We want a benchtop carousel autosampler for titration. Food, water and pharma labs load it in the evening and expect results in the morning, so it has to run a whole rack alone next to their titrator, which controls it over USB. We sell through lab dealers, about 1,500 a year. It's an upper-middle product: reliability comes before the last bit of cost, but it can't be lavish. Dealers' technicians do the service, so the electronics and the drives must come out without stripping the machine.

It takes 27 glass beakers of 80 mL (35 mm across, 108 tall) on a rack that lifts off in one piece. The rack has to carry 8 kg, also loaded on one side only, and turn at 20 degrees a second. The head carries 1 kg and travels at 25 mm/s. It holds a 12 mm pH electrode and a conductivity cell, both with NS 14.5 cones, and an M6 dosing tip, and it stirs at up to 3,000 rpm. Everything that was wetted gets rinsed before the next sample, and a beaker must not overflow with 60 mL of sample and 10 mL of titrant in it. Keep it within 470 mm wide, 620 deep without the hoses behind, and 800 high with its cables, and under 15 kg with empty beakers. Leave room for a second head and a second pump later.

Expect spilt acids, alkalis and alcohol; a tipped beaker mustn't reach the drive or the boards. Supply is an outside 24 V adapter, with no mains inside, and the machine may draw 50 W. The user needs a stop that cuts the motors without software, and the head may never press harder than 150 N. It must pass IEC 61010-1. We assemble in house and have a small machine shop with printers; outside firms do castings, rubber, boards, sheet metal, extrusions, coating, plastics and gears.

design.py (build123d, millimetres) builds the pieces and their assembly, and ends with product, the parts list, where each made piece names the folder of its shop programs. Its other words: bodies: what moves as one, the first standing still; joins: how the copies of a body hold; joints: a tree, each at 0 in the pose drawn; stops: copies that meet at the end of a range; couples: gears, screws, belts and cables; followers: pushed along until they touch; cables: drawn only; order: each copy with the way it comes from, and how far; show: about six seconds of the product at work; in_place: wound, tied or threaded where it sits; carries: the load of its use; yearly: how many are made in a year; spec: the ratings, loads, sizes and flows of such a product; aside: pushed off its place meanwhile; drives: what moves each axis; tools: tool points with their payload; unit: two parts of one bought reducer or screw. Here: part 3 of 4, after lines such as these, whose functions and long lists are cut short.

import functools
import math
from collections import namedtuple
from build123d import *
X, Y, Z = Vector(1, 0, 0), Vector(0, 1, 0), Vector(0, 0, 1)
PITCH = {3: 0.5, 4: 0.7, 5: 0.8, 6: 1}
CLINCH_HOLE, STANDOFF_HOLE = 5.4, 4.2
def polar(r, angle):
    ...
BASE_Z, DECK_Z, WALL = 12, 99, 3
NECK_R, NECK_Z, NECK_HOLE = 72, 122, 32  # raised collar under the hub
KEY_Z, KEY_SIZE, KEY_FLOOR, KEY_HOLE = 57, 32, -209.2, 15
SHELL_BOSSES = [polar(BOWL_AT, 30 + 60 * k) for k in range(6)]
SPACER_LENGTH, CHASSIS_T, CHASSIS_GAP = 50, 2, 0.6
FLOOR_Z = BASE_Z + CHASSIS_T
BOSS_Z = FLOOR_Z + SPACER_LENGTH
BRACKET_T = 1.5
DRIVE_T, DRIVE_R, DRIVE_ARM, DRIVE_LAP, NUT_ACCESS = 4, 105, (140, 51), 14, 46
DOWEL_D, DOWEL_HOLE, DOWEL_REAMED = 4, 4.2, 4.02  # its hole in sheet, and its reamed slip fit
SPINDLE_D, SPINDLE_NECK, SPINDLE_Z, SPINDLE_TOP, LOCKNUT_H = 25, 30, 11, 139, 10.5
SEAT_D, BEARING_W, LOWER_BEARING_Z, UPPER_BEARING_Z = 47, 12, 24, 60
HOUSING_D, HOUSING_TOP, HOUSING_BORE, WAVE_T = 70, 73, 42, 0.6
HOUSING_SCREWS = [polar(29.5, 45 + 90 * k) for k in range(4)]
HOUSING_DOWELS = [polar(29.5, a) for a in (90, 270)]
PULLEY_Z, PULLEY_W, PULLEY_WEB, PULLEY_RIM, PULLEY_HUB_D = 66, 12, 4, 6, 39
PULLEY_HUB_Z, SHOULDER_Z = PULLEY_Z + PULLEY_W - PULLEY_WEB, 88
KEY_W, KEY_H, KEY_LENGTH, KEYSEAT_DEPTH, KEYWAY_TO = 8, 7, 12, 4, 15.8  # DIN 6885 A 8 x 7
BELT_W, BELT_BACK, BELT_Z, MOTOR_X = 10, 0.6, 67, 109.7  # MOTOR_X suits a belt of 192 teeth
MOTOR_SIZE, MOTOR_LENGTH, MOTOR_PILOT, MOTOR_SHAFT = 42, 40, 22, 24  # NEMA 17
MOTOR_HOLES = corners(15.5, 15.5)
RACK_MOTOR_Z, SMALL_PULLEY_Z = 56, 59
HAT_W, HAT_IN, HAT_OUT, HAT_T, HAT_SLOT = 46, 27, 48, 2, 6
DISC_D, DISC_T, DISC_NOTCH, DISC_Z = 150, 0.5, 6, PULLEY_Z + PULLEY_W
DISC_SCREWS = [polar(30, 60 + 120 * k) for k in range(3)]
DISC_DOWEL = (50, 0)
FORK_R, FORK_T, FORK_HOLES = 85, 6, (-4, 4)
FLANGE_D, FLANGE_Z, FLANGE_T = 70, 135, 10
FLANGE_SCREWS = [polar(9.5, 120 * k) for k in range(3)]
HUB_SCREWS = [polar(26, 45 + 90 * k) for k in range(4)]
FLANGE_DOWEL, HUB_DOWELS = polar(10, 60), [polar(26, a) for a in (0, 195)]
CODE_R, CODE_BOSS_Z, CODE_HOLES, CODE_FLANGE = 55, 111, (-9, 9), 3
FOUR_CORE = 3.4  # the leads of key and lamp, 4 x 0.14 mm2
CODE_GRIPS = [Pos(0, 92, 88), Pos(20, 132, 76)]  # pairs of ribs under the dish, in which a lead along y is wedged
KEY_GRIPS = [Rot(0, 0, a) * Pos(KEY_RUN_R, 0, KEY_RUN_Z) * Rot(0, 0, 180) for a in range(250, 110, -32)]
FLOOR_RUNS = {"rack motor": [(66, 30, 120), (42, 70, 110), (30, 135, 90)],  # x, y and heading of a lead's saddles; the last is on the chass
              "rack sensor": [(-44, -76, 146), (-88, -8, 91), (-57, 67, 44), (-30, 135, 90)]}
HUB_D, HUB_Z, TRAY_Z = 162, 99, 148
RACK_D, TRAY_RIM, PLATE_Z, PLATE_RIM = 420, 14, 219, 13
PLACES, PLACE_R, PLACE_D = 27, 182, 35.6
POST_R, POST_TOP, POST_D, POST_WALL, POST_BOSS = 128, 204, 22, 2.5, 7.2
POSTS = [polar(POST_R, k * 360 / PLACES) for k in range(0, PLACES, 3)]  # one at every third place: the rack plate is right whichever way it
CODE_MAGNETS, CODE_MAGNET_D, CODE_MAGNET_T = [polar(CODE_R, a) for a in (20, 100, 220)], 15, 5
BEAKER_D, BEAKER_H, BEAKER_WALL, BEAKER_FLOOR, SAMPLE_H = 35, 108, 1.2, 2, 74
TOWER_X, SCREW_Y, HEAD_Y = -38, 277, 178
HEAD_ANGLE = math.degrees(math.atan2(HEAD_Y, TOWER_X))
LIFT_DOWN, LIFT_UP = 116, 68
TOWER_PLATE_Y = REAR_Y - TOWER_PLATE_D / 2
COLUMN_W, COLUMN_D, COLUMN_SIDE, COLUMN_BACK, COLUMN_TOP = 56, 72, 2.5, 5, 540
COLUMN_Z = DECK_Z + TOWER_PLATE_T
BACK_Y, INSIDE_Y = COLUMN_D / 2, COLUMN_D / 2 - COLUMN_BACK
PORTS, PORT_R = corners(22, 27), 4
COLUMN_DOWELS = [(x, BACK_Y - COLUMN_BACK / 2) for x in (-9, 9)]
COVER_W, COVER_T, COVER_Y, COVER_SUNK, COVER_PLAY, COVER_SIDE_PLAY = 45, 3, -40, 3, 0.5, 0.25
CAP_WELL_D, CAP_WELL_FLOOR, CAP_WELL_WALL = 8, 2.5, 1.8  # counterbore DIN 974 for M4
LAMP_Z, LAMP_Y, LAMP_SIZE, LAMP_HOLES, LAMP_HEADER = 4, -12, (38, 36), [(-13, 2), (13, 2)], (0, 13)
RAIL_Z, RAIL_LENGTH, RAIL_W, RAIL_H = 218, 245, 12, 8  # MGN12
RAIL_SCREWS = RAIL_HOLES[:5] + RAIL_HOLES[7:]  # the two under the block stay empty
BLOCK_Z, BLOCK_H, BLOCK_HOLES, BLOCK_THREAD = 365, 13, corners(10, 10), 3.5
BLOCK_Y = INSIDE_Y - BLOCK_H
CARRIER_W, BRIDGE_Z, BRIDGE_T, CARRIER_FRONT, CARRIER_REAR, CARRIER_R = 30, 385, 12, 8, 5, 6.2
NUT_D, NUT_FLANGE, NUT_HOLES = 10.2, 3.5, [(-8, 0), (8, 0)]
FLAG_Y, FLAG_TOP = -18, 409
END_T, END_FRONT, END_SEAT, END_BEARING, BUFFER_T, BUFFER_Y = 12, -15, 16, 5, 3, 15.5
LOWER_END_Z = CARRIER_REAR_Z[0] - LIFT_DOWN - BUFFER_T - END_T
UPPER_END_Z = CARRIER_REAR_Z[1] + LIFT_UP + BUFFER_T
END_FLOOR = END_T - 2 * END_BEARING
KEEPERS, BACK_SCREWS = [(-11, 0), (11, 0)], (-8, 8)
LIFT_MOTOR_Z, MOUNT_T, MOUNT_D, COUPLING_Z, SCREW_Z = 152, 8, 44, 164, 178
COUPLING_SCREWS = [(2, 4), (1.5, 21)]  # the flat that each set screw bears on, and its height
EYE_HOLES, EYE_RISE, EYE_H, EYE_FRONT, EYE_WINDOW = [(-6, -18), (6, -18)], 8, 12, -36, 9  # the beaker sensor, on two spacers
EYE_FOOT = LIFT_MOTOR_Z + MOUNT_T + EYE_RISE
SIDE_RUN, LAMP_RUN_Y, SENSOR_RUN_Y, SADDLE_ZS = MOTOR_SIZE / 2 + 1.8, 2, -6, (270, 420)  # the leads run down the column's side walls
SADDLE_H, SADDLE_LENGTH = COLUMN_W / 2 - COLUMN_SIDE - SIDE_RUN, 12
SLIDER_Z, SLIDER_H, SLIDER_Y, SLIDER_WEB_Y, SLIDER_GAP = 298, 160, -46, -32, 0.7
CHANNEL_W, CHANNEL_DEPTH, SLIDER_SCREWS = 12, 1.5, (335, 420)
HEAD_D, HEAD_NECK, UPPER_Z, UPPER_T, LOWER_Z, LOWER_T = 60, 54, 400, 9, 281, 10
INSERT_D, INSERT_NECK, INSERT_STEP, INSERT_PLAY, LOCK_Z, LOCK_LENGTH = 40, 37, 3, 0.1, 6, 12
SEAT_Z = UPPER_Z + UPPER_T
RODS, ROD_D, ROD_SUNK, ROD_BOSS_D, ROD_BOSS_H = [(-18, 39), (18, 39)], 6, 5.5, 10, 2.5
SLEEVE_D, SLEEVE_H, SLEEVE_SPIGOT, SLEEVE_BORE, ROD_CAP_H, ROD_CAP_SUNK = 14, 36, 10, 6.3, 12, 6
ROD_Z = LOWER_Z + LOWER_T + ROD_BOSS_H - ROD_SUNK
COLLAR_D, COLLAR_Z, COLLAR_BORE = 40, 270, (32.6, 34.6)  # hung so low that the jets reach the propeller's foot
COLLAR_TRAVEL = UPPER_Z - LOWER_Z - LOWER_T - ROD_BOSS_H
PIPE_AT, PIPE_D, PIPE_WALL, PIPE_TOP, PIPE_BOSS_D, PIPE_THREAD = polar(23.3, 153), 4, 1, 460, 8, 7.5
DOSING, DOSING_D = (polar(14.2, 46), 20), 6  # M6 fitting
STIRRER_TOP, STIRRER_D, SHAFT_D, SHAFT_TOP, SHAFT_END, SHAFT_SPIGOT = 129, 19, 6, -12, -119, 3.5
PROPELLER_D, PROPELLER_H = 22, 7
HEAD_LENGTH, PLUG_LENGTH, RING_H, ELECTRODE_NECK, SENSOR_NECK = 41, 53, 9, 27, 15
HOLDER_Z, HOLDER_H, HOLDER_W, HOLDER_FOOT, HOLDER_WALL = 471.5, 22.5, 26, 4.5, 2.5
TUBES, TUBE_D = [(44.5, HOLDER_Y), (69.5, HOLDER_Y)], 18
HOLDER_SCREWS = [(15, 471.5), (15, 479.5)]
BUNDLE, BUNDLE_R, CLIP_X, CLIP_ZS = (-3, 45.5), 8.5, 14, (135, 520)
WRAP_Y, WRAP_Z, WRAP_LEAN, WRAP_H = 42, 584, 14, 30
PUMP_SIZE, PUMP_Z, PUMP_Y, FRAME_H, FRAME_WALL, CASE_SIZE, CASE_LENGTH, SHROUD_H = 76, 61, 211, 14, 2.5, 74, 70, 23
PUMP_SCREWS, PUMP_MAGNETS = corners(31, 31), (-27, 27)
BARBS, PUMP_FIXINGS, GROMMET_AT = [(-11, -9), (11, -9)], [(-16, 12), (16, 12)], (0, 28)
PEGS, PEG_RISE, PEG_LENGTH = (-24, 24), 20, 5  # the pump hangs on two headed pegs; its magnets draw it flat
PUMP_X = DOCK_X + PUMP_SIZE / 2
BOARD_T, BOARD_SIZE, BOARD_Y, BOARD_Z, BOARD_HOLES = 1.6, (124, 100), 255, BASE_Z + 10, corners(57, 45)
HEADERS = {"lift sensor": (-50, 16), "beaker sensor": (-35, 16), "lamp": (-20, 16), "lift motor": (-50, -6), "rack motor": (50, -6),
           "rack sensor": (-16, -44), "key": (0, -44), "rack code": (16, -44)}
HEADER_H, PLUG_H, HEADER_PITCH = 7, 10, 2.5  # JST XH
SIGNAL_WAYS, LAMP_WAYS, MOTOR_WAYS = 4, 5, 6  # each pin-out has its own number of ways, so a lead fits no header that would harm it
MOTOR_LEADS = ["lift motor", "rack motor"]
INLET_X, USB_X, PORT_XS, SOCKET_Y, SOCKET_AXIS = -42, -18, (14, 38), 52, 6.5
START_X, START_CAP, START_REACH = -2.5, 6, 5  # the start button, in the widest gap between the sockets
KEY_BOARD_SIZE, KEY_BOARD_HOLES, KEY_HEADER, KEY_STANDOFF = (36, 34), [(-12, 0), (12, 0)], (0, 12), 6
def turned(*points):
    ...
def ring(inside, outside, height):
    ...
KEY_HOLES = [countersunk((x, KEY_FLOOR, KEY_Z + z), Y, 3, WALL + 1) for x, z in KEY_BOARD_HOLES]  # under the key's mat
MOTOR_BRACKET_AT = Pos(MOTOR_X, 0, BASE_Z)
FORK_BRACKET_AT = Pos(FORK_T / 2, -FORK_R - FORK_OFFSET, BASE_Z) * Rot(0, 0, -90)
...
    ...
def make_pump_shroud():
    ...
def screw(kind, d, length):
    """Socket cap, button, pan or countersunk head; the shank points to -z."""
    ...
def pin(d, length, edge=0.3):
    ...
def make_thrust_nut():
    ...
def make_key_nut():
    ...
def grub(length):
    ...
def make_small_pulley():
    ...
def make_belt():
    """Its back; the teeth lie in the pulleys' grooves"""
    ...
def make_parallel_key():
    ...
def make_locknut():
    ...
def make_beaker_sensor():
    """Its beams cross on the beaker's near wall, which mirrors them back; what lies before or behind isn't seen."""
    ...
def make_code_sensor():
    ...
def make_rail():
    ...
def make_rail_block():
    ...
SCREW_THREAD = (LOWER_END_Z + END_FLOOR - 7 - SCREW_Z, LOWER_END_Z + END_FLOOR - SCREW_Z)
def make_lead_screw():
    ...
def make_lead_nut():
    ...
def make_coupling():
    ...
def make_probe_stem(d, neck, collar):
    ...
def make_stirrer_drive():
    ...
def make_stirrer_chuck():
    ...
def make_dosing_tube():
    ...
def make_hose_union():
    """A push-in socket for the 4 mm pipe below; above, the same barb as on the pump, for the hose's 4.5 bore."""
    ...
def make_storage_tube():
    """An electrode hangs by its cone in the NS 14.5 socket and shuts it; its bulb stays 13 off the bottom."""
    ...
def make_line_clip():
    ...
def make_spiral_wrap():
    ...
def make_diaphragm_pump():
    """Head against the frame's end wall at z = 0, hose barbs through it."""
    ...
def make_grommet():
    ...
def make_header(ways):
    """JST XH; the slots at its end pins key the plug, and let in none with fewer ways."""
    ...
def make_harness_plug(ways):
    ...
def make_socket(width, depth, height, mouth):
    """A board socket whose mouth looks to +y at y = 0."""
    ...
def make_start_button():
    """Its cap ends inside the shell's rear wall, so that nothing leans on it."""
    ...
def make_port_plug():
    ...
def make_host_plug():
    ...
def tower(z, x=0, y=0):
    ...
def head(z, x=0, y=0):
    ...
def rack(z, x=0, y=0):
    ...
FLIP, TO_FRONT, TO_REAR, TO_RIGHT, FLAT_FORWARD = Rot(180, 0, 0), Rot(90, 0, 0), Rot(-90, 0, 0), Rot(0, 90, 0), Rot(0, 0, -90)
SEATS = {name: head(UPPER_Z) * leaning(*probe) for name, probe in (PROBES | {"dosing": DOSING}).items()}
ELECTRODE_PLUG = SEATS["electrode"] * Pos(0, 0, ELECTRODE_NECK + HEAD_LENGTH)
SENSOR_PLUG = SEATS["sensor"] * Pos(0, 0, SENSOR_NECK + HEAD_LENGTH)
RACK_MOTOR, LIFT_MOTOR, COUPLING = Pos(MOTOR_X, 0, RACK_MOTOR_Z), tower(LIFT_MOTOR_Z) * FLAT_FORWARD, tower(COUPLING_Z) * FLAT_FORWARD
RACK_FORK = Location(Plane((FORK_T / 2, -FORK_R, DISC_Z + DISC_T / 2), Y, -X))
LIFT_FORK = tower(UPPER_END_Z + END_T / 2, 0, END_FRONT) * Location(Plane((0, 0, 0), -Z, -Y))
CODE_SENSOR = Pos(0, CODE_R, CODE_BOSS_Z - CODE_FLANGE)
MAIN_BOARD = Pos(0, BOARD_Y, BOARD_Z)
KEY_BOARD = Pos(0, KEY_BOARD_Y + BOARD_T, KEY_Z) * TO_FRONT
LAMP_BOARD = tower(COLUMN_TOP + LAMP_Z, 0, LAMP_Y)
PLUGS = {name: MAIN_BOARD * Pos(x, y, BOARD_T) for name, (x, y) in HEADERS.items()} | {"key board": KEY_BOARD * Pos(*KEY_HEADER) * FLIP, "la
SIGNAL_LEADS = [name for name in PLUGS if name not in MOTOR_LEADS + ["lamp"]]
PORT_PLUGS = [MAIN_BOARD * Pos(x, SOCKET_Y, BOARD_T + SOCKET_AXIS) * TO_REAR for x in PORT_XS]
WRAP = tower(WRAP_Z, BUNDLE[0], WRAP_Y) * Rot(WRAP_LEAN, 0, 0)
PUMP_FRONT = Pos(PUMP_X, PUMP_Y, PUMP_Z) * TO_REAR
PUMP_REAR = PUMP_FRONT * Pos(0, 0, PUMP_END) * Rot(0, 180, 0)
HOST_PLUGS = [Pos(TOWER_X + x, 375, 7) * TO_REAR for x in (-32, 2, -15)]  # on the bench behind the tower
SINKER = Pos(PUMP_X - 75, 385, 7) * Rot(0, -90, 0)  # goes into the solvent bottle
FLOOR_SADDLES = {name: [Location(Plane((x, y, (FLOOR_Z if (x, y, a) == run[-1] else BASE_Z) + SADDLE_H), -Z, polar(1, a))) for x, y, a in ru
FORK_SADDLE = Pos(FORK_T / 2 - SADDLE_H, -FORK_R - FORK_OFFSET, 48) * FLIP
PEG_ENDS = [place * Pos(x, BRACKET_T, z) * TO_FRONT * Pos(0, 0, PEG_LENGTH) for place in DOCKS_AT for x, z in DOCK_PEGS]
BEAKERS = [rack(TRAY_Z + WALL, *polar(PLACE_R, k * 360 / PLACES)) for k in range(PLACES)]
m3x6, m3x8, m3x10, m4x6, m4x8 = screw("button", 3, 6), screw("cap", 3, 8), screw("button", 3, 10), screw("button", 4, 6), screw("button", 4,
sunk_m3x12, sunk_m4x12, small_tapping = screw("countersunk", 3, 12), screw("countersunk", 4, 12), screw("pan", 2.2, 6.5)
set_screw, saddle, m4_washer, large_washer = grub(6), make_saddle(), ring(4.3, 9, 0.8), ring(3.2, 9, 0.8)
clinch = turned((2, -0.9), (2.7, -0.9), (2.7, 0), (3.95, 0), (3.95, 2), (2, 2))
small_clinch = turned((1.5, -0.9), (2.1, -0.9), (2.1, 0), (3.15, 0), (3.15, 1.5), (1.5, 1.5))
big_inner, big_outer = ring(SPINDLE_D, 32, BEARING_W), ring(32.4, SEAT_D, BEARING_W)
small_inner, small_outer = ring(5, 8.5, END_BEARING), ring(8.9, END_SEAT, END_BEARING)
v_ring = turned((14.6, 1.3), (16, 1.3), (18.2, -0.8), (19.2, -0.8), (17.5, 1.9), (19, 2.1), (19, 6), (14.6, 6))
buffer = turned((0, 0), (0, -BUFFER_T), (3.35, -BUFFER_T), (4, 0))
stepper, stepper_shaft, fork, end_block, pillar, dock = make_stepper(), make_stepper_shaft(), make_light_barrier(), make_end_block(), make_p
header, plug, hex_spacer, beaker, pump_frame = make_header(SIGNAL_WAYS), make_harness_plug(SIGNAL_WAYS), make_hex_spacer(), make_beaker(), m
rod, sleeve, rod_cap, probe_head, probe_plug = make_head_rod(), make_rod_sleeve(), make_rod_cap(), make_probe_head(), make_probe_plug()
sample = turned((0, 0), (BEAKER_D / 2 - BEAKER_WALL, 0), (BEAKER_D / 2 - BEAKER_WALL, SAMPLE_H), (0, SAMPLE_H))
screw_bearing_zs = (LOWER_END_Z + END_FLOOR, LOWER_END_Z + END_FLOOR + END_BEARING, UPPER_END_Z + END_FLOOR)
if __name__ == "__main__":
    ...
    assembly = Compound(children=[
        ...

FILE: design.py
        *[Pos(x, y, FLOOR_Z) * ring(3, STANDOFF_HOLE, BOARD_Z - FLOOR_Z) for x, y in BOARD_FIXINGS],  # Board standoff
        *[Pos(x, y, BOSS_Z) * FLIP * turned((2, 0), (2, -8), (2.5, -8), (2.5, 0)) for x, y in SHELL_BOSSES],  # Shell insert
        *[Pos(x, y, FLOOR_Z) * hex_spacer for x, y in SHELL_BOSSES],  # Hex spacer
        *[Pos(x, y, BASE_Z) * FLIP * m4x8 for x, y in SHELL_BOSSES],  # Shell screw
        *[place * dock for place in DOCKS_AT],  # Dock plate
        *[place * FLIP * ring(3, STANDOFF_HOLE, PEG_LENGTH) for place in PEG_ENDS],  # Dock peg
        *[place * large_washer for place in PEG_ENDS],  # Peg washer
        *[place * Pos(0, 0, 0.8) * screw("button", 3, 5) for place in PEG_ENDS],  # Peg screw
        *[Pos(x, y, BASE_Z - BRACKET_T) * FLIP * m4x6 for x, y in DOCK_FIXINGS],  # Dock screw
        PANEL_AT * make_socket_panel(),  # Socket panel-1
        FORK_BRACKET_AT * make_fork_bracket(),  # Sensor bracket-1
        *[Pos(x, y, FLOOR_Z + BRACKET_T) * clinch for x, y in PANEL_FIXINGS],  # Bracket nut
        *[Pos(x, y, BASE_Z) * FLIP * m4x6 for x, y in PANEL_FIXINGS],  # Bracket screw
        *[Pos(x, y, BASE_Z + BRACKET_T) * m4x8 for x, y in FORK_FIXINGS],  # Sensor bracket screw
        *[FORK_BRACKET_AT * Pos(x, BRACKET_T, z) * TO_REAR * small_clinch for x, z in FORK_NUTS],  # Barrier nut
        *[KEY_BOARD * Pos(x, y, BOARD_T) * ring(3.2, 6, KEY_STANDOFF) for x, y in KEY_BOARD_HOLES],  # Key standoff
        KEY_BOARD * make_key_board(),  # Key board-1
        *[Pos(hole.at) * TO_FRONT * screw("countersunk", 3, 16) for hole in KEY_HOLES],  # Key board screw
        *[KEY_BOARD * Pos(x, y) * FLIP * make_key_nut() for x, y in KEY_BOARD_HOLES],  # Key board nut
        Pos(0, KEY_FLOOR, KEY_Z) * TO_FRONT * make_power_key(),  # Power key-1
        MAIN_BOARD * make_main_board(),  # Main board-1
        *[MAIN_BOARD * Pos(x, y, BOARD_T) * m3x6 for x, y in BOARD_HOLES],  # Main board screw
        *[PLUGS[name] * header for name in SIGNAL_LEADS],  # Header
        *[PLUGS[name] * plug for name in SIGNAL_LEADS],  # Harness plug
        *[PLUGS[name] * make_header(MOTOR_WAYS) for name in MOTOR_LEADS],  # Motor header
        *[PLUGS[name] * make_harness_plug(MOTOR_WAYS) for name in MOTOR_LEADS],  # Motor plug
        PLUGS["lamp"] * make_header(LAMP_WAYS),  # Lamp header-1
        PLUGS["lamp"] * make_harness_plug(LAMP_WAYS),  # Lamp plug-1
        MAIN_BOARD * Pos(INLET_X, SOCKET_Y, BOARD_T) * make_socket(9, 14.4, 11, (6.3,)),  # Supply socket-1
        MAIN_BOARD * Pos(USB_X, SOCKET_Y, BOARD_T) * make_socket(12, 16.3, 11.5, (8.5, 7.8)),  # USB socket-1
        *[MAIN_BOARD * Pos(x, SOCKET_Y, BOARD_T) * make_socket(14, 13, 13, (9,)) for x in PORT_XS],  # Port socket
        MAIN_BOARD * Pos(START_X, SOCKET_Y, BOARD_T) * make_start_button(),  # Start button-1
        *[place * make_port_plug() for place in PORT_PLUGS],  # Port plug
        *[Pos(x, y, FLOOR_Z) * pillar for x, y in PILLAR_FIXINGS],  # Pillar
        *[Pos(x, y, BASE_Z) * FLIP * screw("button", 5, 10) for x, y in PILLAR_FIXINGS],  # Pillar screw
        Pos(0, 0, BASE_Z) * make_bearing_housing(),  # Bearing housing-1
        *[Pos(x, y, BASE_Z - DRIVE_T) * pin(DOWEL_D, 12) for x, y in HOUSING_DOWELS],  # Housing dowel
        *[Pos(x, y, BASE_Z - DRIVE_T) * FLIP * screw("button", 5, 12) for x, y in HOUSING_SCREWS],  # Housing screw
        *[Pos(0, 0, z) * big_outer for z in (LOWER_BEARING_Z, UPPER_BEARING_Z)],  # Spindle bearing outer
        *[Pos(0, 0, z) * big_inner for z in (LOWER_BEARING_Z, UPPER_BEARING_Z)],  # Spindle bearing inner
        rack(SPINDLE_Z) * make_spindle(),  # Spindle-1
        rack(KEYSEAT_Z, SPINDLE_D / 2 - KEYSEAT_DEPTH) * TO_RIGHT * make_parallel_key(),  # Parallel key-1
        Pos(0, 0, SHIM_Z) * ring(SPINDLE_D + 0.1, 32, PULLEY_HUB_Z - SHIM_Z),  # Shim ring-1
        Pos(0, 0, LOWER_BEARING_Z - WAVE_T) * ring(SPINDLE_D + 0.4, 32, WAVE_T),  # Wave spring-1
        Pos(0, 0, LOWER_BEARING_Z - WAVE_T - LOCKNUT_H) * make_locknut(),  # Locknut-1
        rack(PULLEY_Z) * make_large_pulley(),  # Large pulley-1
        rack(DISC_Z) * make_code_disc(),  # Code disc-1
        rack(PULLEY_HUB_Z, *DISC_DOWEL) * pin(DOWEL_D, 6),  # Disc dowel-1
        *[rack(DISC_Z + DISC_T, x, y) * screw("button", 3, 5) for x, y in DISC_SCREWS],  # Disc screw
        MOTOR_BRACKET_AT * make_motor_bracket(),  # Motor bracket-1
        *[Pos(x, y, BASE_Z + HAT_T) * clinch for x, y in HAT_FIXINGS],  # Tension nut
        *[Pos(x, y, BASE_Z - DRIVE_T) * FLIP * m4_washer for x, y in HAT_FIXINGS],  # Tension washer
        *[Pos(x, y, BASE_Z - DRIVE_T - 0.8) * FLIP * screw("button", 4, 10) for x, y in HAT_FIXINGS],  # Tension screw
        *[place * stepper for place in (RACK_MOTOR, LIFT_MOTOR)],  # Stepper
        *[place * stepper_shaft for place in (RACK_MOTOR, LIFT_MOTOR)],  # Stepper shaft
        *[RACK_MOTOR * Pos(x, y, HAT_T) * m3x6 for x, y in MOTOR_HOLES],  # Rack motor screw
        Pos(MOTOR_X, 0, SMALL_PULLEY_Z) * make_small_pulley(),  # Small pulley-1
        Pos(MOTOR_X + 8, 0, SMALL_PULLEY_Z + 3.5) * TO_RIGHT * set_screw,  # Set screw-1
        Pos(0, 0, BELT_Z) * make_belt(),  # Belt-1
        *[place * fork for place in (RACK_FORK, LIFT_FORK)],  # Light barrier
        *[place * Pos(0, y, FORK_T) * m3x10 for place in (RACK_FORK, LIFT_FORK) for y in FORK_HOLES],  # Barrier screw
        CODE_SENSOR * make_code_sensor(),  # Code sensor-1
        *[CODE_SENSOR * Pos(x, 0) * FLIP * screw("pan", 2.2, 9.5) for x in CODE_HOLES],  # Code sensor screw
        Pos(0, 0, NECK_Z) * v_ring,  # V-ring-1
        rack(FLANGE_Z) * make_hub_flange(),  # Hub flange-1
        rack(SPINDLE_TOP - 6, *FLANGE_DOWEL) * pin(DOWEL_D, 12),  # Flange dowel-1
        *[rack(TRAY_Z - 12, x, y) * pin(DOWEL_D, 12) for x, y in HUB_DOWELS],  # Hub dowel
        *[rack(FLANGE_Z + FLANGE_T + 2, x, y) * screw("countersunk", 4, 14) for x, y in FLANGE_SCREWS],  # Flange screw
        rack(HUB_Z) * make_hub(),  # Hub-1
        *[rack(TRAY_Z, x, y) * m4_washer for x, y in HUB_SCREWS],  # Hub washer
        *[rack(TRAY_Z + 0.8, x, y) * screw("button", 4, 12) for x, y in HUB_SCREWS],  # Hub screw
        rack(TRAY_Z) * make_tray(),  # Tray-1
        *[rack(TRAY_Z + WALL, x, y) * pin(CODE_MAGNET_D, CODE_MAGNET_T, 0.2) for x, y in CODE_MAGNETS],  # Code magnet
        rack(PLATE_Z) * make_rack_plate(),  # Rack plate-1
        *[rack(POST_TOP - POST_WALL, x, y) * FLIP * screw("pan", 3.5, 13) for x, y in POSTS],  # Post screw
        *[place * beaker for place in BEAKERS],  # Beaker
        *[place * Pos(0, 0, BEAKER_FLOOR) * sample for place in BEAKERS],  # Sample
        Pos(0, TOWER_PLATE_Y, DECK_Z) * make_tower_plate(),  # Tower plate-1
        tower(COLUMN_Z) * make_cable_seal(),  # Cable seal-1
        *[Pos(x, y, COLUMN_Z) * screw("countersunk", 5, 16) for x, y in PILLAR_FIXINGS],  # Tower plate screw
        tower(COLUMN_Z) * make_column(),  # Column-1
        *[tower(COLUMN_Z - 4, x, y) * pin(3, 10) for x, y in COLUMN_DOWELS],  # Column dowel
        *[tower(DECK_Z, x, y) * FLIP * screw("countersunk", 4, 20) for x, y in PORTS],  # Column screw
        tower(RAIL_Z, 0, INSIDE_Y) * make_rail(),  # Rail-1
        *[tower(RAIL_Z + z, 0, INSIDE_Y - 3.5) * TO_FRONT * m3x8 for z in RAIL_SCREWS],  # Rail screw
        tower(BLOCK_Z, 0, INSIDE_Y) * make_rail_block(),  # Rail block-1
        tower(BRIDGE_Z) * make_carriage(),  # Carriage-1
        *[tower(z, x, BLOCK_Y - CARRIER_REAR) * TO_FRONT * m3x8 for x, z in BLOCK_FIXINGS],  # Block screw
        tower(FLAG_TOP - 20, 0, FLAG_Y) * pin(3, 20),  # Flag pin-1
        tower(SCREW_Z) * FLAT_FORWARD * make_lead_screw(),  # Lead screw-1
        tower(BRIDGE_Z + BRIDGE_T) * make_lead_nut(),  # Lead nut-1
        *[tower(BRIDGE_Z + BRIDGE_T + NUT_FLANGE, x, y) * screw("cap", 3, 12) for x, y in NUT_HOLES],  # Nut screw
        *[tower(z) * end_block for z in (LOWER_END_Z, UPPER_END_Z)],  # End block
        *[tower(z) * small_outer for z in screw_bearing_zs],  # Screw bearing outer
        *[tower(z) * small_inner for z in screw_bearing_zs],  # Screw bearing inner
        *[tower(LOWER_END_Z + END_T, x, y) * large_washer for x, y in KEEPERS],  # Keeper washer
        *[tower(LOWER_END_Z + END_T + 0.8, x, y) * m3x8 for x, y in KEEPERS],  # Keeper screw
        tower(LOWER_END_Z + END_FLOOR) * FLIP * make_thrust_nut(),  # Thrust nut-1
        *[place * buffer for place in (tower(LOWER_END_Z + END_T, 0, BUFFER_Y) * FLIP, tower(UPPER_END_Z, 0, BUFFER_Y))],  # Buffer
        COUPLING * make_coupling(),  # Coupling-1
        *[COUPLING * Pos(x + 6, 0, z) * TO_RIGHT * set_screw for x, z in COUPLING_SCREWS],  # Coupling screw
        tower(LIFT_MOTOR_Z) * make_motor_mount(),  # Motor mount-1
        *[LIFT_MOTOR * Pos(x, y, MOUNT_T) * screw("cap", 3, 12) for x, y in MOTOR_HOLES],  # Lift motor screw
        *[tower(LIFT_MOTOR_Z + MOUNT_T, x, y) * ring(3.2, 6, EYE_RISE) for x, y in EYE_HOLES],  # Sensor spacer
        tower(EYE_FOOT) * make_beaker_sensor(),  # Beaker sensor-1
        *[tower(EYE_FOOT + EYE_H, x, y) * screw("cap", 3, 25) for x, y in EYE_HOLES],  # Beaker sensor screw
        *[tower(z, x, BACK_Y) * TO_REAR * sunk_m4x12 for x, z in BACK_FIXINGS],  # Back screw
        *[tower(z, x, y) * Rot(0, 0, turn) * saddle for x, y, turn in ((SIDE_RUN, LAMP_RUN_Y, 0), (-SIDE_RUN, SENSOR_RUN_Y, 180)) for z in SADDLE_ZS],  # Lead saddle
        *[place * saddle for run in FLOOR_SADDLES.values() for place in run[:-1]],  # Drive saddle
        *[run[-1] * saddle for run in FLOOR_SADDLES.values()],  # Chassis saddle
        FORK_SADDLE * saddle,  # Bracket saddle-1
        tower(COLUMN_Z - COVER_SUNK, 0, COVER_Y) * make_front_cover(),  # Front cover-1
        tower(COLUMN_TOP) * make_tower_cap(),  # Tower cap-1

        tower(COLUMN_TOP) * make_lens(),  # Lens-1
        *[tower(COLUMN_TOP + CAP_WELL_FLOOR, x, y) * screw("cap", 4, 10) for x, y in PORTS[2:]],  # Cap screw
        LAMP_BOARD * make_lamp_board(),  # Lamp board-1
        *[LAMP_BOARD * Pos(x, y) * FLIP * small_tapping for x, y in LAMP_HOLES],  # Lamp screw
        tower(SLIDER_Z) * make_slider(),  # Slider-1
        *[tower(z, 0, SLIDER_WINDOW[1]) * TO_FRONT * sunk_m4x12 for z in SLIDER_SCREWS],  # Slider screw
        head(UPPER_Z) * make_upper_plate(),  # Upper plate-1
        head(UPPER_Z) * make_probe_insert(),  # Probe insert-1
        head(UPPER_Z + LOCK_Z, -HEAD_D / 2) * Rot(0, -90, 0) * grub(LOCK_LENGTH),  # Insert screw-1
        *[tower(z, x, SLIDER_Y - 5.5) * TO_REAR * pin(3, 10) for x, z in HEAD_PINS],  # Head dowel
        *[tower(z, x, SLIDER_WINDOW[0]) * TO_REAR * screw("countersunk", 4, 16) for x, z in HEAD_FIXINGS],  # Head screw
        *[head(SEAT_Z, x, y) * sleeve for x, y in RODS],  # Rod sleeve
        head(LOWER_Z) * make_lower_plate(),  # Lower plate-1
        head(COLLAR_Z) * make_rinse_collar(),  # Rinse collar-1
        head(PIPE_Z, *PIPE_AT) * make_rinse_pipe(),  # Rinse pipe-1
        head(PIPE_TOP - 8, *PIPE_AT) * make_hose_union(),  # Hose union-1
        *[head(ROD_Z, x, y) * rod for x, y in RODS],  # Head rod
        *[head(SEAT_Z + SLEEVE_H, x, y) * rod_cap for x, y in RODS],  # Rod cap
        *[head(LOWER_Z, x, y) * FLIP * sunk_m3x12 for x, y in RODS],  # Rod screw
        *[head(SEAT_Z + SLEEVE_H + ROD_CAP_H, x, y) * sunk_m3x12 for x, y in RODS],  # Rod screw
        SEATS["electrode"] * make_probe_stem(12, ELECTRODE_NECK, 6),  # Electrode-1
        SEATS["electrode"] * Pos(0, 0, ELECTRODE_NECK) * probe_head,  # Electrode head-1
        SEATS["sensor"] * make_probe_stem(9, SENSOR_NECK, 0.5),  # Conductivity cell-1
        SEATS["sensor"] * Pos(0, 0, SENSOR_NECK) * probe_head,  # Cell head-1
        *[place * probe_plug for place in (ELECTRODE_PLUG, SENSOR_PLUG)],  # Probe plug
        *[place * Pos(0, 0, 16) * ring(14, 17, RING_H) for place in (ELECTRODE_PLUG, SENSOR_PLUG)],  # Plug ring
        SEATS["stirrer"] * make_stirrer_drive(),  # Stirrer drive-1
        SEATS["stirrer"] * make_stirrer_chuck(),  # Stirrer chuck-1
        SEATS["stirrer"] * Pos(0, 0, SHAFT_END) * make_stirrer_shaft(),  # Stirrer shaft-1
        SEATS["stirrer"] * Pos(0, 0, SHAFT_END - PROPELLER_H) * make_propeller(),  # Propeller-1
        SEATS["dosing"] * make_dosing_tube(),  # Dosing tube-1
        tower(HOLDER_Z) * make_side_holder(),  # Side holder-1
        *[tower(z, x, BACK_Y + WALL) * TO_REAR * screw("button", 3, 8) for x, z in HOLDER_SCREWS],  # Holder screw
        *[tower(HOLDER_Z + HOLDER_H, x, y) * make_storage_tube() for x, y in TUBES],  # Storage tube
        *[tower(z) * make_line_clip() for z in CLIP_ZS],  # Line clip
        *[tower(z, CLIP_X, BACK_Y + 2) * TO_REAR * m3x6 for z in CLIP_ZS],  # Clip screw
        WRAP * Rot(0, 0, -135) * make_spiral_wrap(),  # Spiral wrap-1
        *[place * make_host_plug() for place in HOST_PLUGS[:2]],  # Host plug
        HOST_PLUGS[2] * turned((1, 0), (4, 0), (4, 8), (7, 8), (7, 18), (3, 18), (3, 26), (1, 26)),  # Line fitting-1
        SINKER * turned((1.5, 0), (2.5, 0), (2.5, 8), (7, 10), (7, 30), (1.5, 30)),  # Suction filter-1
        *[place * pump_frame for place in (PUMP_FRONT, PUMP_REAR)],  # Pump frame
        PUMP_FRONT * Pos(0, 0, FRAME_H) * make_pump_case(),  # Pump case-1
        PUMP_FRONT * FLIP * make_pump_shroud(),  # Pump shroud-1
        *[PUMP_FRONT * Pos(x, y, -FRAME_WALL) * FLIP * screw("cap", 3, 25) for x, y in PUMP_SCREWS],  # Shroud screw
        *[PUMP_REAR * Pos(x, y) * FLIP * screw("button", 3, 20) for x, y in PUMP_SCREWS],  # Frame screw
        PUMP_REAR * Pos(0, 0, FRAME_WALL) * make_diaphragm_pump(),  # Diaphragm pump-1
        *[PUMP_REAR * Pos(x, y) * FLIP * screw("button", 3, 8) for x, y in PUMP_FIXINGS],  # Pump screw
        PUMP_REAR * Pos(*GROMMET_AT) * make_grommet(),  # Grommet-1
        *[place * Location(seat) * pin(MAGNET_D, MAGNET_T, 0.2) for place in (PUMP_FRONT, PUMP_REAR) for seat in MAGNET_SEATS],  # Pump magnet
    ])

# ---------------------------------------------------------------- product

def copies(name, last, first=1):
    return [f"{name}-{k}" for k in range(first, last + 1)]


def made(name, material, finish, **more):
    return {name: {"folder": name.lower().replace(" ", "_"), "material": material, "finish": finish, **more}}


def unit(name, finish, grams, **more):
    return {"bought": name, "finish": finish, "grams": grams, **more}


def thread(male, d, start, end, pitch=None):
    return {"male": male, "d": d, "pitch": pitch or PITCH[d], "from": list(start), "to": list(end)}


def put(names, way=None, travel=30):
    return {"put": [names] if isinstance(names, str) else names, **({"from": list(way), "travel": travel} if way is not None else {})}


def group(name, *steps):
    return {"group": name, "steps": list(steps)}


def bearing(name, k):
    return [f"{name} outer-{k}", f"{name} inner-{k}"]


def via(at, way, body="frame"):
    return [body, [round(v, 2) for v in at], [round(v, 3) for v in way]]


def leaving(place, z, body="frame"):
    return via((place * Pos(0, 0, z)).position, place.z_axis.direction, body)


def entering(place, z, body="frame"):
    return via((place * Pos(0, 0, z)).position, -place.z_axis.direction, body)


def in_tower(x, y, z, way=-Z):
    return via(tower(z, x, y).position, way)


def cable(d, finish, *points):
    return {"d": d, "finish": finish, "through": list(points)}


def gripped(places):
    return [via(place.position, place.y_axis.direction) for place in places]


def saddled(places):
    return [leaving(place, z) for place in places for z in (0, SADDLE_LENGTH)]


def over_tower(start, apex, offset, low):
    """From the head in an arch over the tower, through the wrap and both clips, and down its back."""
    x, y = BUNDLE[0] + offset[0], BUNDLE[1] + offset[1]
    return [start, via(head(apex[2], *apex[:2]).position, Y), *[entering(WRAP * Pos(*offset), z) for z in (WRAP_H - 5, 0)], *[in_tower(x, y, z) for z in (*reversed(CLIP_ZS), low)]]


def to_board(name):
    x, y = HEADERS[name]
    return [via((x, BOARD_Y + y - 16, 54), Y), entering(PLUGS[name], PLUG_H)]


WHITE, COAT, GREY, STEEL, ALU, BLACK = "#f1f1ef plastic", "#f1f1ef paint", "#a6a8ab plastic", "stainless steel", "aluminium", "black plastic"
SHEET, BAR, PROFILE, PLATE = "stainless steel 304", "stainless steel 303", "aluminium 6063-T6", "aluminium 6061-T6"
STEPPER = "hybrid stepper motor NEMA 17, 42 x 40, 1.8 deg, 1.5 A, 0.45 N m, 24 V"
LEAD_SCREW, RAIL = "lead screw Tr8x2 with machined ends and acetal nut", "linear guide MGN12H, rail 245 long"
STIRRER, ELECTRODE, CELL = "compact rod stirrer with spring chuck, DC motor 24 V 4 W, 3000 rpm", "glass pH electrode, shaft 12, NS 14.5 cone", "conductivity cell, steel shaft 9, NS 14.5 cone"
PROBE_PLUG, RED, LEAD = "S7 electrode plug with union ring", "#d92a16 rubber", "#c4c6c9 rubber"
# Screws, nuts and washers are stainless, and the clinch parts of the hardened kind that stainless sheet takes.
# Screws on the rack drive, the lift, the head, the dock's pegs and the key board, and the hex spacers, have a locking patch.
FASTENERS = {
    "Clinch nut": "CLINCH M4", "Drive nut": "CLINCH M4", "Bracket nut": "CLINCH M4", "Barrier nut": "CLINCH M3", "Board standoff": "STANDOFF M3x8", "Tension nut": "CLINCH M4",
    "Dock peg": "STANDOFF M3x5", "Peg screw": "ISO7380 M3x5", "Shell screw": "ISO7380 M4x8", "Drive screw": "ISO7380 M4x8", "Dock screw": "ISO7380 M4x6", "Bracket screw": "ISO7380 M4x6",
    "Sensor bracket screw": "ISO7380 M4x8", "Key board screw": "ISO10642 M3x16", "Key board nut": "ISO4032 M3", "Main board screw": "ISO7380 M3x6", "Pillar screw": "ISO7380 M5x10", "Housing screw": "ISO7380 M5x12",
    "Disc screw": "ISO7380 M3x5", "Tension washer": "ISO7089 M4", "Tension screw": "ISO7380 M4x10", "Rack motor screw": "ISO7380 M3x6", "Barrier screw": "ISO7380 M3x10",
    "Code sensor screw": "TAPPING 2.2x9.5", "Flange screw": "ISO10642 M4x14", "Hub washer": "ISO7089 M4", "Hub screw": "ISO7380 M4x12", "Post screw": "TAPPING 3.5x13", "Tower plate screw": "ISO10642 M5x16",
    "Column screw": "ISO10642 M4x20", "Rail screw": "ISO4762 M3x8", "Block screw": "ISO4762 M3x8", "Nut screw": "ISO4762 M3x12", "Keeper screw": "ISO4762 M3x8",
    "Thrust nut": "ISO7040 M5", "Lift motor screw": "ISO4762 M3x12", "Beaker sensor screw": "ISO4762 M3x25", "Back screw": "ISO10642 M4x12", "Cap screw": "ISO4762 M4x10",
    "Lamp screw": "TAPPING 2.2x6.5", "Slider screw": "ISO10642 M4x12", "Head screw": "ISO10642 M4x16", "Rod screw": "ISO10642 M3x12", "Holder screw": "ISO7380 M3x8",
    "Clip screw": "ISO7380 M3x6", "Shroud screw": "ISO4762 M3x25", "Frame screw": "ISO7380 M3x20", "Pump screw": "ISO7380 M3x8", "Insert screw": "ISO4026 M3x12"}
STANDARD = {
    "Shell insert": "INSERT M4x8", "Housing dowel": "ISO2338 4x12", "Column dowel": "ISO2338 3x10", "Flag pin": "ISO2338 3x20", "Set screw": "ISO4026 M3x6", "Coupling screw": "ISO4026 M3x6",
    "Drive dowel": "ISO2338 4x8", "Disc dowel": "ISO2338 4x6", "Flange dowel": "ISO2338 4x12", "Hub dowel": "ISO2338 4x12", "Head dowel": "ISO2338 3x10",
    "Spindle bearing outer": "BEARING 6005", "Spindle bearing inner": "BEARING 6005", "Screw bearing outer": "BEARING 625", "Screw bearing inner": "BEARING 625",
    "Buffer": "FOOT 8x3", "Code magnet": "MAGNET 15x5", "Pump magnet": "MAGNET 8x2"}
S7 = [(0, 0, HEAD_LENGTH), (0, 0, HEAD_LENGTH + 10)]
BOARD_PLUGS, DRIVE_SADDLES = len(HEADERS.keys() & SIGNAL_LEADS), copies("Drive saddle", sum(len(run) - 1 for run in FLOOR_RUNS.values()))
MAIN_HEADERS = copies("Header", BOARD_PLUGS) + copies("Motor header", 2) + ["Lamp header-1"]
MAIN_PLUGS = copies("Harness plug", BOARD_PLUGS) + copies("Motor plug", 2) + ["Lamp plug-1"]
HEAD_COPIES = {
    "head": ["Rail block-1", "Carriage-1", *copies("Block screw", 4), "Flag pin-1", "Lead nut-1", *copies("Nut screw", 2), "Slider-1", *copies("Slider screw", 2), "Upper plate-1",
             "Probe insert-1", "Insert screw-1", *copies("Head dowel", 2), *copies("Head screw", 2), *copies("Rod sleeve", 2), "Electrode-1", "Electrode head-1",
             "Conductivity cell-1", "Cell head-1", *copies("Probe plug", 2), *copies("Plug ring", 2), "Stirrer drive-1", "Dosing tube-1"],
    "collar": ["Lower plate-1", "Rinse collar-1", "Rinse pipe-1", "Hose union-1", *copies("Head rod", 2), *copies("Rod cap", 2), *copies("Rod screw", 4)],
    "stirrer": ["Stirrer chuck-1", "Stirrer shaft-1", "Propeller-1"]}

product = {
    "name": "Carousel titration autosampler, 27 x 80 mL",
    "yearly": 1500,
    "pieces": {
        **made("Base shell", "PBT-GF30", WHITE), **made("Chassis", SHEET, STEEL), **made("Drive plate", "aluminium 5052-H32", ALU),
        **made("Socket panel", SHEET, STEEL), **made("Cable seal", "rubber EPDM", "black rubber"),
        **made("Sensor bracket", SHEET, STEEL), **made("Dock plate", "stainless steel 430", STEEL), **made("Power key", "rubber EPDM", "#e9e9e7 rubber"),
        **made("Pillar", PLATE, ALU), **made("Main board", "FR4", "green"), **made("Key board", "FR4", "green"), **made("Lamp board", "FR4", "green"),
        **made("Bearing housing", PLATE, ALU), **made("Large pulley", PLATE, ALU), **made("Hub flange", PLATE, ALU),
        **made("Spindle", BAR, STEEL, threads=[thread(True, SPINDLE_D, (0, 0, 0), (0, 0, SPINDLE_THREAD + 1), 1.5)]), **made("Code disc", SHEET, STEEL), **made("Motor bracket", SHEET, STEEL),
        **made("Hub", "PBT-GF30", WHITE), **made("Tray", "PP", WHITE), **made("Rack plate", "PP", "#3d4079 plastic"),
        **made("Tower plate", PLATE, ALU), **made("Column", PROFILE, COAT), **made("Front cover", PROFILE, COAT), **made("Tower cap", "PBT-GF30", WHITE), **made("Lens", "PC", "#e6cf55 clear"),
        **made("End block", PLATE, ALU), **made("Motor mount", PLATE, ALU), **made("Carriage", PLATE, ALU), **made("Slider", PROFILE, COAT),
        **made("Upper plate", PLATE, COAT), **made("Probe insert", "PP", WHITE),
        **made("Lower plate", "PP", WHITE, threads=[thread(False, PIPE_D, (*PIPE_AT, BOSS_TOP), (*PIPE_AT, GALLERY_TOP))]),
        **made("Rinse collar", "PP", "#bdb9a2 plastic"),
        **made("Rinse pipe", "stainless steel 316", STEEL, threads=[thread(True, PIPE_D, (0, 0, 0), (0, 0, PIPE_THREAD + 1))]),
        **made("Head rod", "stainless steel 316", STEEL), **made("Rod sleeve", "acetal (POM)", WHITE), **made("Rod cap", "acetal (POM)", WHITE),
        **made("Stirrer shaft", "stainless steel 316", WHITE), **made("Propeller", "PP", WHITE), **made("Side holder", "PBT-GF30", WHITE),
        **made("Pump frame", "PBT-GF30", GREY), **made("Pump case", PROFILE, COAT), **made("Pump shroud", "PBT-GF30", WHITE),
        **{name: {"bought": part} for name, part in STANDARD.items()}, **{name: {"bought": part, "finish": STEEL} for name, part in FASTENERS.items()},
        **{name: unit("large washer ISO 7093 M3", STEEL, 0.3) for name in ("Keeper washer", "Peg washer")}, "Key standoff": unit("round spacer 3.2 x 6, 6 long", "brass", 1),
        **{f"{name} saddle": unit("self-adhesive nylon cable saddle for 4 mm", "white plastic", 0.4) for name in ("Lead", "Drive", "Chassis", "Bracket")},
        "Foot": unit("rubber foot 20 x 12 with M4 stud", "black rubber", 7, material="rubber", threads=[thread(True, 4, (0, 0, BASE_Z), (0, 0, BASE_Z + 6))]),
        "Hex spacer": unit("hex spacer M4 x 50, male and female, 7 across flats", "brass", 17,
                           threads=[thread(False, 4, (0, 0, 0), (0, 0, 10)), thread(True, 4, (0, 0, SPACER_LENGTH), (0, 0, SPACER_LENGTH + 7))]),
        "Header": unit("JST XH header, 4 ways, 3 A", "white plastic", 0.5), "Harness plug": unit("JST XH plug, 4 ways, keyed, 3 A", "white plastic", 0.5),
        "Motor header": unit("JST XH header, 6 ways, 3 A", "white plastic", 0.7), "Motor plug": unit("JST XH plug, 6 ways, keyed, 3 A", "white plastic", 0.7),
        "Lamp header": unit("JST XH header, 5 ways, 3 A", "white plastic", 0.6), "Lamp plug": unit("JST XH plug, 5 ways, keyed, 3 A", "white plastic", 0.6),
        "Supply socket": unit("DC socket 5.5 x 2.1, 24 V 5 A", BLACK, 2), "USB socket": unit("USB type B socket", STEEL, 3),
        "Start button": unit("momentary push button, right-angle for boards, cap 6", GREY, 1),
        "Port socket": unit("mini-DIN socket, 4 ways, 24 V 1 A", BLACK, 4), "Port plug": unit("mini-DIN plug, 4 ways, keyed", GREY, 8),
        "Parallel key": unit("parallel key DIN 6885 A 8x7x12", "steel", 5),
        "Shim ring": unit("support ring 25 x 32 x 2", "steel", 5), "Wave spring": unit("wave spring washer 25 x 32 x 0.4, free height 1.6", "blackened steel", 2, flexible=True),
        "Locknut": unit("self-locking shaft nut GUK M25x1.5, nylon insert", "steel", 42, threads=[thread(False, SPINDLE_D, (0, 0, 0), (0, 0, LOCKNUT_H), 1.5)]),
        "Stepper": unit(STEPPER, "dark grey paint", 275, threads=[thread(False, 3, (x, y, 0), (x, y, -4.5)) for x, y in MOTOR_HOLES]), "Stepper shaft": unit(STEPPER, "steel", 5),
        "Small pulley": unit("timing pulley T2.5, 24 teeth, for a 10 wide belt, bore 5", ALU, 11, threads=[thread(False, 3, (8, 0, 3.5), (2.5, 0, 3.5))]),
        "Belt": unit("timing belt 10 T2.5/480, polyurethane with steel cords", "black rubber", 11, material="rubber"),
        "Light barrier": unit("slot photomicrosensor, 5 V 15 mA", BLACK, 3), "Code sensor": unit("magnetoresistive rack code sensor, switches at 1 mT, 5 V 5 mA", BLACK, 3),
        "Beaker sensor": unit("convergent-beam infrared sensor for clear glass, range 42 to 50, 5 V 20 mA", BLACK, 8), "Sensor spacer": unit("round spacer 3.2 x 6, 8 long", "brass", 1),
        "V-ring": unit("V-ring seal VA-30, FKM", "black rubber", 4, material="rubber FKM"),
        "Beaker": unit("glass titration beaker 80 mL, 35 x 108", "clear", 34, material="glass"),
        "Sample": unit("62 mL of sample solution", "#2b74c9 plastic", 62, material="water", prop=True),
        "Rail": unit(RAIL, "steel", 160), "Rail block": unit(RAIL, "steel", 54, threads=[thread(False, 3, (x, -BLOCK_H, z), (x, BLOCK_THREAD - BLOCK_H, z)) for x, z in BLOCK_HOLES]),
        "Lead screw": unit(LEAD_SCREW, STEEL, 90, threads=[thread(True, 5, (0, 0, SCREW_THREAD[0]), (0, 0, SCREW_THREAD[1] + 1))]),
        "Lead nut": unit(LEAD_SCREW, BLACK, 3, material="acetal (POM)"),
        "Coupling": unit("beam coupling 19 x 25, bores 5 and 4", ALU, 15, threads=[thread(False, 3, (9.5, 0, z), (2.5, 0, z)) for _, z in COUPLING_SCREWS]),
        "Electrode": unit(ELECTRODE, "clear", 25, material="glass"), "Electrode head": unit(ELECTRODE, "#8d9096 plastic", 10, threads=[thread(True, 11, *S7, 1)]),
        "Conductivity cell": unit(CELL, STEEL, 35), "Cell head": unit(CELL, "#8d9096 plastic", 10, threads=[thread(True, 11, *S7, 1)]),
        "Probe plug": unit(PROBE_PLUG, "#b4b7bb plastic", 9, threads=[thread(False, 11, (0, 0, 0), (0, 0, 10), 1)]), "Plug ring": unit(PROBE_PLUG, "#232a5c plastic", 1),
        "Stirrer drive": unit(STIRRER, "#dcdddf plastic", 55), "Stirrer chuck": unit(STIRRER, WHITE, 5),
        "Dosing tube": unit("FEP dosing tube with tip, M6 fitting and union", "white plastic", 4, threads=[thread(True, DOSING_D, (0, 0, 0), (0, 0, -UPPER_T))]),
        "Hose union": unit("reducing union, PVDF: push-in for 4 mm tube to barb for 4.5 mm hose", "white plastic", 2),
        "Storage tube": unit("electrode storage tube 18 x 119 with NS 14.5 socket, PP", "#e8e8e8 clear", 6, material="PP"),
        "Line clip": unit("nylon P-clip 17", "white plastic", 1), "Spiral wrap": unit("spiral cable wrap, PE", "#f0dfe2 plastic", 1, flexible=True),
        "Host plug": unit("BNC plug of an electrode cable", STEEL, 12), "Line fitting": unit("burette fitting M6 of the dosing line", GREY, 3),
        "Suction filter": unit("weighted suction filter, PTFE", "white plastic", 7),
        "Diaphragm pump": unit("liquid diaphragm pump, 24 V 7 W, 0.2 L/min", BLACK, 230, threads=[thread(False, 3, (x, y, 0), (x, y, 7)) for x, y in PUMP_FIXINGS]),
        "Grommet": unit("rubber strain-relief grommet, grips 3.4, hole 6", "black rubber", 0.3, material="rubber"),
    },
    "bodies": {
        "frame": [],
        "rack": ["Spindle-1", "Parallel key-1", "Shim ring-1", "Wave spring-1", "Locknut-1", *copies("Spindle bearing inner", 2), "Large pulley-1", "Code disc-1", *copies("Disc screw", 3),
                 "Disc dowel-1", "V-ring-1", "Hub flange-1", "Flange dowel-1", *copies("Flange screw", 3), "Hub-1", *copies("Hub dowel", 2), *copies("Hub washer", 4), *copies("Hub screw", 4),
                 "Tray-1", *copies("Code magnet", 3), "Rack plate-1", *copies("Post screw", len(POSTS)), *copies("Beaker", PLACES), *copies("Sample", PLACES)],
        "rack rotor": ["Stepper shaft-1", "Small pulley-1", "Set screw-1"],
        "lift rotor": ["Stepper shaft-2", "Coupling-1", *copies("Coupling screw", 2), "Lead screw-1", "Thrust nut-1", *copies("Screw bearing inner", 3)],
        **HEAD_COPIES,
    },
    "joins": [
        *[[c, "Chassis-1", "press"] for c in copies("Clinch nut", 15)], *[[c, "Drive plate-1", "press"] for c in copies("Drive nut", 2)],
        *[[c, "Motor bracket-1", "press"] for c in copies("Tension nut", 4)], *[[c, "Sensor bracket-1", "press"] for c in copies("Barrier nut", 2)],
        *[[c, "Socket panel-1", "press"] for c in copies("Board standoff", 4) + copies("Bracket nut", 2)],
        *[[f"Dock peg-{k}", f"Dock plate-{1 + (k > 2)}", "press"] for k in range(1, 5)],
        *[[c, "Base shell-1", "press"] for c in copies("Shell insert", 6)],  # knurled and set hot
        ["Power key-1", "Base shell-1", "glue"],
        *[[c, "Main board-1", "solder"] for c in MAIN_HEADERS + copies("Port socket", 2) + ["Supply socket-1", "USB socket-1", "Start button-1"]],
        [f"Header-{BOARD_PLUGS + 1}", "Key board-1", "solder"], [f"Header-{BOARD_PLUGS + 2}", "Lamp board-1", "solder"],
        *[[plug, header, "press"] for plug, header in zip(MAIN_PLUGS, MAIN_HEADERS)], *[[f"Harness plug-{BOARD_PLUGS + k}", f"Header-{BOARD_PLUGS + k}", "press"] for k in (1, 2)],
        *[[f"Port plug-{k}", f"Port socket-{k}", "press"] for k in (1, 2)],  # all plugs go in by hand and are held by their contacts
        *[[c, "Bearing housing-1", "press"] for c in copies("Housing dowel", 2) + copies("Spindle bearing outer", 2)],
        *[[c, "Drive plate-1", "press"] for c in copies("Drive dowel", 2)], ["Disc dowel-1", "Large pulley-1", "press"], ["Flange dowel-1", "Spindle-1", "press"],
        *[[c, "Hub flange-1", "press"] for c in copies("Hub dowel", 2)], *[[c, "Upper plate-1", "press"] for c in copies("Head dowel", 2)], ["Cable seal-1", "Tower plate-1", "press"],
        *[[c, "Drive plate-1", "glue"] for c in DRIVE_SADDLES], *[[c, "Chassis-1", "glue"] for c in copies("Chassis saddle", 2)], ["Bracket saddle-1", "Sensor bracket-1", "glue"],
        ["Spindle bearing inner-2", "Spindle-1", "press"], ["V-ring-1", "Spindle-1", "press"],
        ["Spindle bearing inner-1", "Spindle-1", "press"],  # a push fit that the wave spring can shift; its balls hold it against the spring
        ["Tray-1", "Hub-1", "rests"], *[[c, "Tray-1", "snap"] for c in copies("Code magnet", 3)], *[[c, "Tray-1", "rests"] for c in copies("Beaker", PLACES)],
        *[[f"Sample-{k}", f"Beaker-{k}", "rests"] for k in range(1, PLACES + 1)],
        *[[c, "Column-1", "press"] for c in copies("Column dowel", 2)], *[[c, "Column-1", "glue"] for c in copies("Lead saddle", 4)], ["Flag pin-1", "Carriage-1", "press"],
        *[[f"Screw bearing outer-{k}", f"End block-{1 + (k > 2)}", "press"] for k in (1, 2, 3)], *[[f"Buffer-{k}", f"End block-{k}", "glue"] for k in (1, 2)],
        ["Lens-1", "Tower cap-1", "glue"], *[[c, "Upper plate-1", "press"] for c in copies("Rod sleeve", 2)],
        ["Rinse collar-1", "Lower plate-1", "weld"], ["Propeller-1", "Stirrer shaft-1", "overmould"],
        ["Hose union-1", "Rinse pipe-1", "press"], ["Stirrer shaft-1", "Stirrer chuck-1", "press"],  # pushed in by hand; the bought part's own collet grips
        ["Stirrer drive-1", "Probe insert-1", "press"],  # wedged by hand into its self-holding taper
        *[[c, "Probe insert-1", "rests"] for c in ("Electrode-1", "Conductivity cell-1")], *[[c, "Side holder-1", "rests"] for c in copies("Storage tube", 2)],
        ["Electrode head-1", "Electrode-1", "glue"], ["Cell head-1", "Conductivity cell-1", "glue"],  # as sold
        *[[f"Pump magnet-{k}", f"Pump frame-{1 + (k > 4)}", "glue"] for k in range(1, 9)], *[[f"Pump magnet-{k}", "Dock plate-1", "magnet"] for k in (1, 2, 7, 8)],
    ],
    "joints": [
        {"name": "rack", "type": "hinge", "on": "frame", "moves": "rack", "at": [0, 0, UPPER_BEARING_Z], "axis": [0, 0, 1]},
        {"name": "rack motor", "type": "hinge", "on": "frame", "moves": "rack rotor", "at": [MOTOR_X, 0, RACK_MOTOR_Z], "axis": [0, 0, 1]},
        {"name": "lift", "type": "slide", "on": "frame", "moves": "head", "at": [TOWER_X, SCREW_Y + INSIDE_Y - RAIL_H / 2, BLOCK_Z], "axis": [0, 0, 1], "range": [-LIFT_DOWN, LIFT_UP]},
        {"name": "lift motor", "type": "hinge", "on": "frame", "moves": "lift rotor", "at": [TOWER_X, SCREW_Y, LOWER_END_Z], "axis": [0, 0, 1]},
        {"name": "collar", "type": "slide", "on": "head", "moves": "collar", "at": [TOWER_X, HEAD_Y + RODS[0][1], SEAT_Z], "axis": [0, 0, 1], "range": [0, COLLAR_TRAVEL]},
        {"name": "stirrer", "type": "hinge", "on": "head", "moves": "stirrer", "at": list(SEATS["stirrer"].position), "axis": list(SEATS["stirrer"].z_axis.direction)},
    ],
    "stops": [{"joint": "lift", "at": -LIFT_DOWN, "between": ["Carriage-1", "Buffer-1"]}, {"joint": "lift", "at": LIFT_UP, "between": ["Carriage-1", "Buffer-2"]},
              {"joint": "collar", "at": 0, "between": ["Rod cap-1", "Rod sleeve-1"]}, {"joint": "collar", "at": COLLAR_TRAVEL, "between": ["Lower plate-1", "Upper plate-1"]}],
    "couples": [{"follows": "rack motor", "drive": "rack", "between": ["Small pulley-1", "Large pulley-1"], "belt": "Belt-1"},
                {"follows": "lift motor", "drive": "lift", "ratio": -360 / 2, "between": ["Lead screw-1", "Lead nut-1"], "unit": True}],
    "followers": [{"joint": "collar", "between": ["Rinse collar-1", "Beaker-1", "Beaker-2"], "toward": -1}],
    # Rack: 0.33 N m running and 0.45 holding, through 6.75 to 1.
    # Lift: its driver's sense resistors allow 0.25 A whatever the firmware asks; that is 0.075 N m, and 85 N from the screw (efficiency 0.36), 43 at full speed.
    "drives": [{"joint": "rack", "by": ["Stepper-1", "Stepper shaft-1"], "rated": 2, "peak": 2.8, "speed": 20, "brake": False},
               {"joint": "lift", "by": ["Stepper-2", "Stepper shaft-2"], "rated": 43, "peak": 85, "speed": 25, "brake": False},
               {"joint": "stirrer", "by": ["Stirrer drive-1", "Stirrer chuck-1"], "rated": 0.01, "peak": 0.02, "speed": 18000, "brake": False}],
    "tools": [{"on": "Upper plate-1", "at": [TOWER_X, HEAD_Y, SEAT_Z], "payload_kg": 1}, {"on": "Tray-1", "at": [0, 0, TRAY_Z + WALL], "payload_kg": 8}],
    # Rails: 24 V 5 A from an outside adapter, through the supply socket, a 4 A fuse and a diode; from it 5 V 0.5 A by the main board's step-down converter,
    # and the drives' 24 V, 4 A, through the main switch Q3.
    # The power key (cable 4) is the stop: it clears the latch U5, which works Q3 and so cuts both steppers and both ports. The controller U2 can clear that latch, but not set it.
    # Only the start button on the main board sets it, and not while the key is held.
    # Rack stepper: driver U3, 1.5 A a phase, cable 1. Lift stepper: driver U4, 0.25 A a phase, cable 2, down through the cable seal.
    # Rack light barrier (cable 3), rack code sensor (5), lift light barrier (7) and beaker sensor (8): 5 V, inputs of U2. Lamp (cable 6): three outputs of U2.
    # Stirrer (9) and pump (10): 24 V ports, each with a 0.5 A resettable fuse that trips on a stalled motor, and a 12 A switch, Q1 and Q2.
    # On the main board the steppers' plugs have six ways, the lamp's five, and those of sensors and key four, with one pin-out. The TVS array U6 guards the USB socket.
    # The electrode cables (11, 12) and the dosing line (13) go to the host titrator.
    # The pump draws solvent through line 15 and sends it through line 14, a hose of 4.5 bore, to the rinse collar, whose jets give 2 m/s.
    # A rinse lasts for the collar's 102 of stroke, 4.1 s, and adds 13.6 mL: with 62 of sample and 10 of titrant, the 88 mL beaker keeps 2 free.
    # Leads 1 and 3 lie in saddles 50 below the belt, and 4 and 5 in the shell's grips. Behind the last of these, 130 from the axis,
    # cables 1 to 8 each have a loop of 130 more, so that the drawer comes out still plugged in
    "cables": [
        cable(4, "black rubber", via((MOTOR_X - MOTOR_SIZE / 2, 0, 23), -X), *saddled(FLOOR_SADDLES["rack motor"][:-1]), via((31, 106, 19), Y), *saddled(FLOOR_SADDLES["rack motor"][-1:]),
              via((44, 195, 50), (0.2, 1, 0.3)), *to_board("rack motor")),
        cable(4, "black rubber", leaving(LIFT_MOTOR * FLIP, MOTOR_LENGTH), in_tower(0, 0, DECK_Z - 6), entering(PLUGS["lift motor"], PLUG_H)),
        cable(3, "grey rubber", via((0, -FORK_R - 4, DISC_Z), -Y), via((0, -FORK_R - 14, DISC_Z - 10), -Z), *saddled([FORK_SADDLE, *FLOOR_SADDLES["rack sensor"][:-1]]),
              via((-33, 102, 19), (0.3, 1, 0)), *saddled(FLOOR_SADDLES["rack sensor"][-1:]), *to_board("rack sensor")),
        cable(FOUR_CORE, "grey rubber", leaving(PLUGS["key board"], PLUG_H), via((-14, -176, 71), -X), *gripped(KEY_GRIPS), via((-45, 178, 58), (1, 0.1, -0.2)), *to_board("key")),
        cable(3, "grey rubber", leaving(CODE_SENSOR * FLIP, 0), via((0, 74, 89), (0, 1, -0.2)), *gripped(CODE_GRIPS), via((19, 162, 61), (0, 1, -0.4)), *to_board("rack code")),
        cable(FOUR_CORE, "grey rubber", leaving(PLUGS["lamp board"], PLUG_H), in_tower(SIDE_RUN, LAMP_RUN_Y, UPPER_END_Z + END_T), in_tower(SIDE_RUN, LAMP_RUN_Y, DECK_Z - 6), entering(PLUGS["lamp"], PLUG_H)),
        cable(3, "grey rubber", in_tower(0, END_FRONT - FORK_T / 2, UPPER_END_Z + END_T / 2 + 4, Z), in_tower(-11.6, -12.5, UPPER_END_Z + 24, (-1, 0.5, 0)),
              in_tower(-SIDE_RUN, SENSOR_RUN_Y, UPPER_END_Z + 8), in_tower(-SIDE_RUN, SENSOR_RUN_Y, DECK_Z - 6), entering(PLUGS["lift sensor"], PLUG_H)),
        cable(3, "grey rubber", in_tower(0, -27, EYE_FOOT + EYE_H, Z), in_tower(-14, -18, EYE_FOOT + 24, (-0.8, 1, 0)), in_tower(-SIDE_RUN, LAMP_RUN_Y, LIFT_MOTOR_Z + 18),
              in_tower(-SIDE_RUN, LAMP_RUN_Y, DECK_Z - 6), entering(PLUGS["beaker sensor"], PLUG_H)),
        cable(3.4, "#8f9194 rubber", *over_tower(leaving(SEATS["stirrer"], STIRRER_TOP, "head"), (-2, 82, 638), (0, 4.8), 110), via((-12, 362, 42), (1, 0.3, -0.6)), entering(PORT_PLUGS[0], 28)),
        cable(3.4, LEAD, leaving(PORT_PLUGS[1], 28), via((105, 362, 30), X), entering(PUMP_REAR * Pos(*GROMMET_AT) * FLIP, 4), leaving(PUMP_REAR * Pos(*GROMMET_AT), 76),
              entering(PUMP_REAR, FRAME_WALL + 72)),
        cable(3.4, LEAD, *over_tower(leaving(ELECTRODE_PLUG, PLUG_LENGTH, "head"), (-10, 75, 650), (-4.2, 3.4), 70), leaving(HOST_PLUGS[0], 0)),
        cable(3.4, LEAD, *over_tower(leaving(SENSOR_PLUG, PLUG_LENGTH, "head"), (12, 84, 650), (4.2, 3.4), 70), leaving(HOST_PLUGS[1], 0)),
        cable(7.5, RED, *over_tower(leaving(SEATS["dosing"], 61, "head"), (8, 87, 644), (-3.8, -2.2), 60), leaving(HOST_PLUGS[2], 0)),
        cable(7.5, RED, *over_tower(leaving(head(PIPE_TOP, *PIPE_AT), 7, "collar"), (-22, 68, 642), (3.8, -2.2), 120), via((20, 345, 72), (1, 0.2, 0)), via((125, 360, 70), X),
              entering(PUMP_REAR * Pos(*BARBS[1]) * FLIP, 13.5)),
        cable(6, "#e8e8e8 rubber", leaving(PUMP_REAR * Pos(*BARBS[0]) * FLIP, 13.5), via((PUMP_X - 15, 380, 22), (-1, 0.3, -0.4)), entering(SINKER, 0)),
    ],
    "order": [
        put("Chassis-1"), put(copies("Clinch nut", 15), Z), put(copies("Foot", 4), -Z), put(copies("Pillar", 4), Z), put(copies("Pillar screw", 4), -Z),
        group("large pulley", put("Large pulley-1"), put("Disc dowel-1", Z), put("Code disc-1", Z), put(copies("Disc screw", 3), Z)),
        group("spindle", put("Spindle-1"), put("Flange dowel-1", Z), put("Parallel key-1", (*polar(1, HEAD_ANGLE), 0)), put("@large pulley", -Z, 85), put("Shim ring-1", -Z, 70)),
        group("rack bearing", put("Bearing housing-1"), put(copies("Housing dowel", 2), -Z), put(bearing("Spindle bearing", 2), Z),
              put("@spindle", Z, 70),  # a sleeve through the open foot backs the inner ring, so no force crosses the balls
              put(bearing("Spindle bearing", 1), -Z), put("Wave spring-1", -Z), put("Locknut-1", -Z)),
        group("rack motor", put("Motor bracket-1"), put(copies("Tension nut", 4), Z), put(["Stepper-1", "Stepper shaft-1"], -Z, 80), put(copies("Rack motor screw", 4), Z),
              put("Small pulley-1", Z), put("Set screw-1", X)),
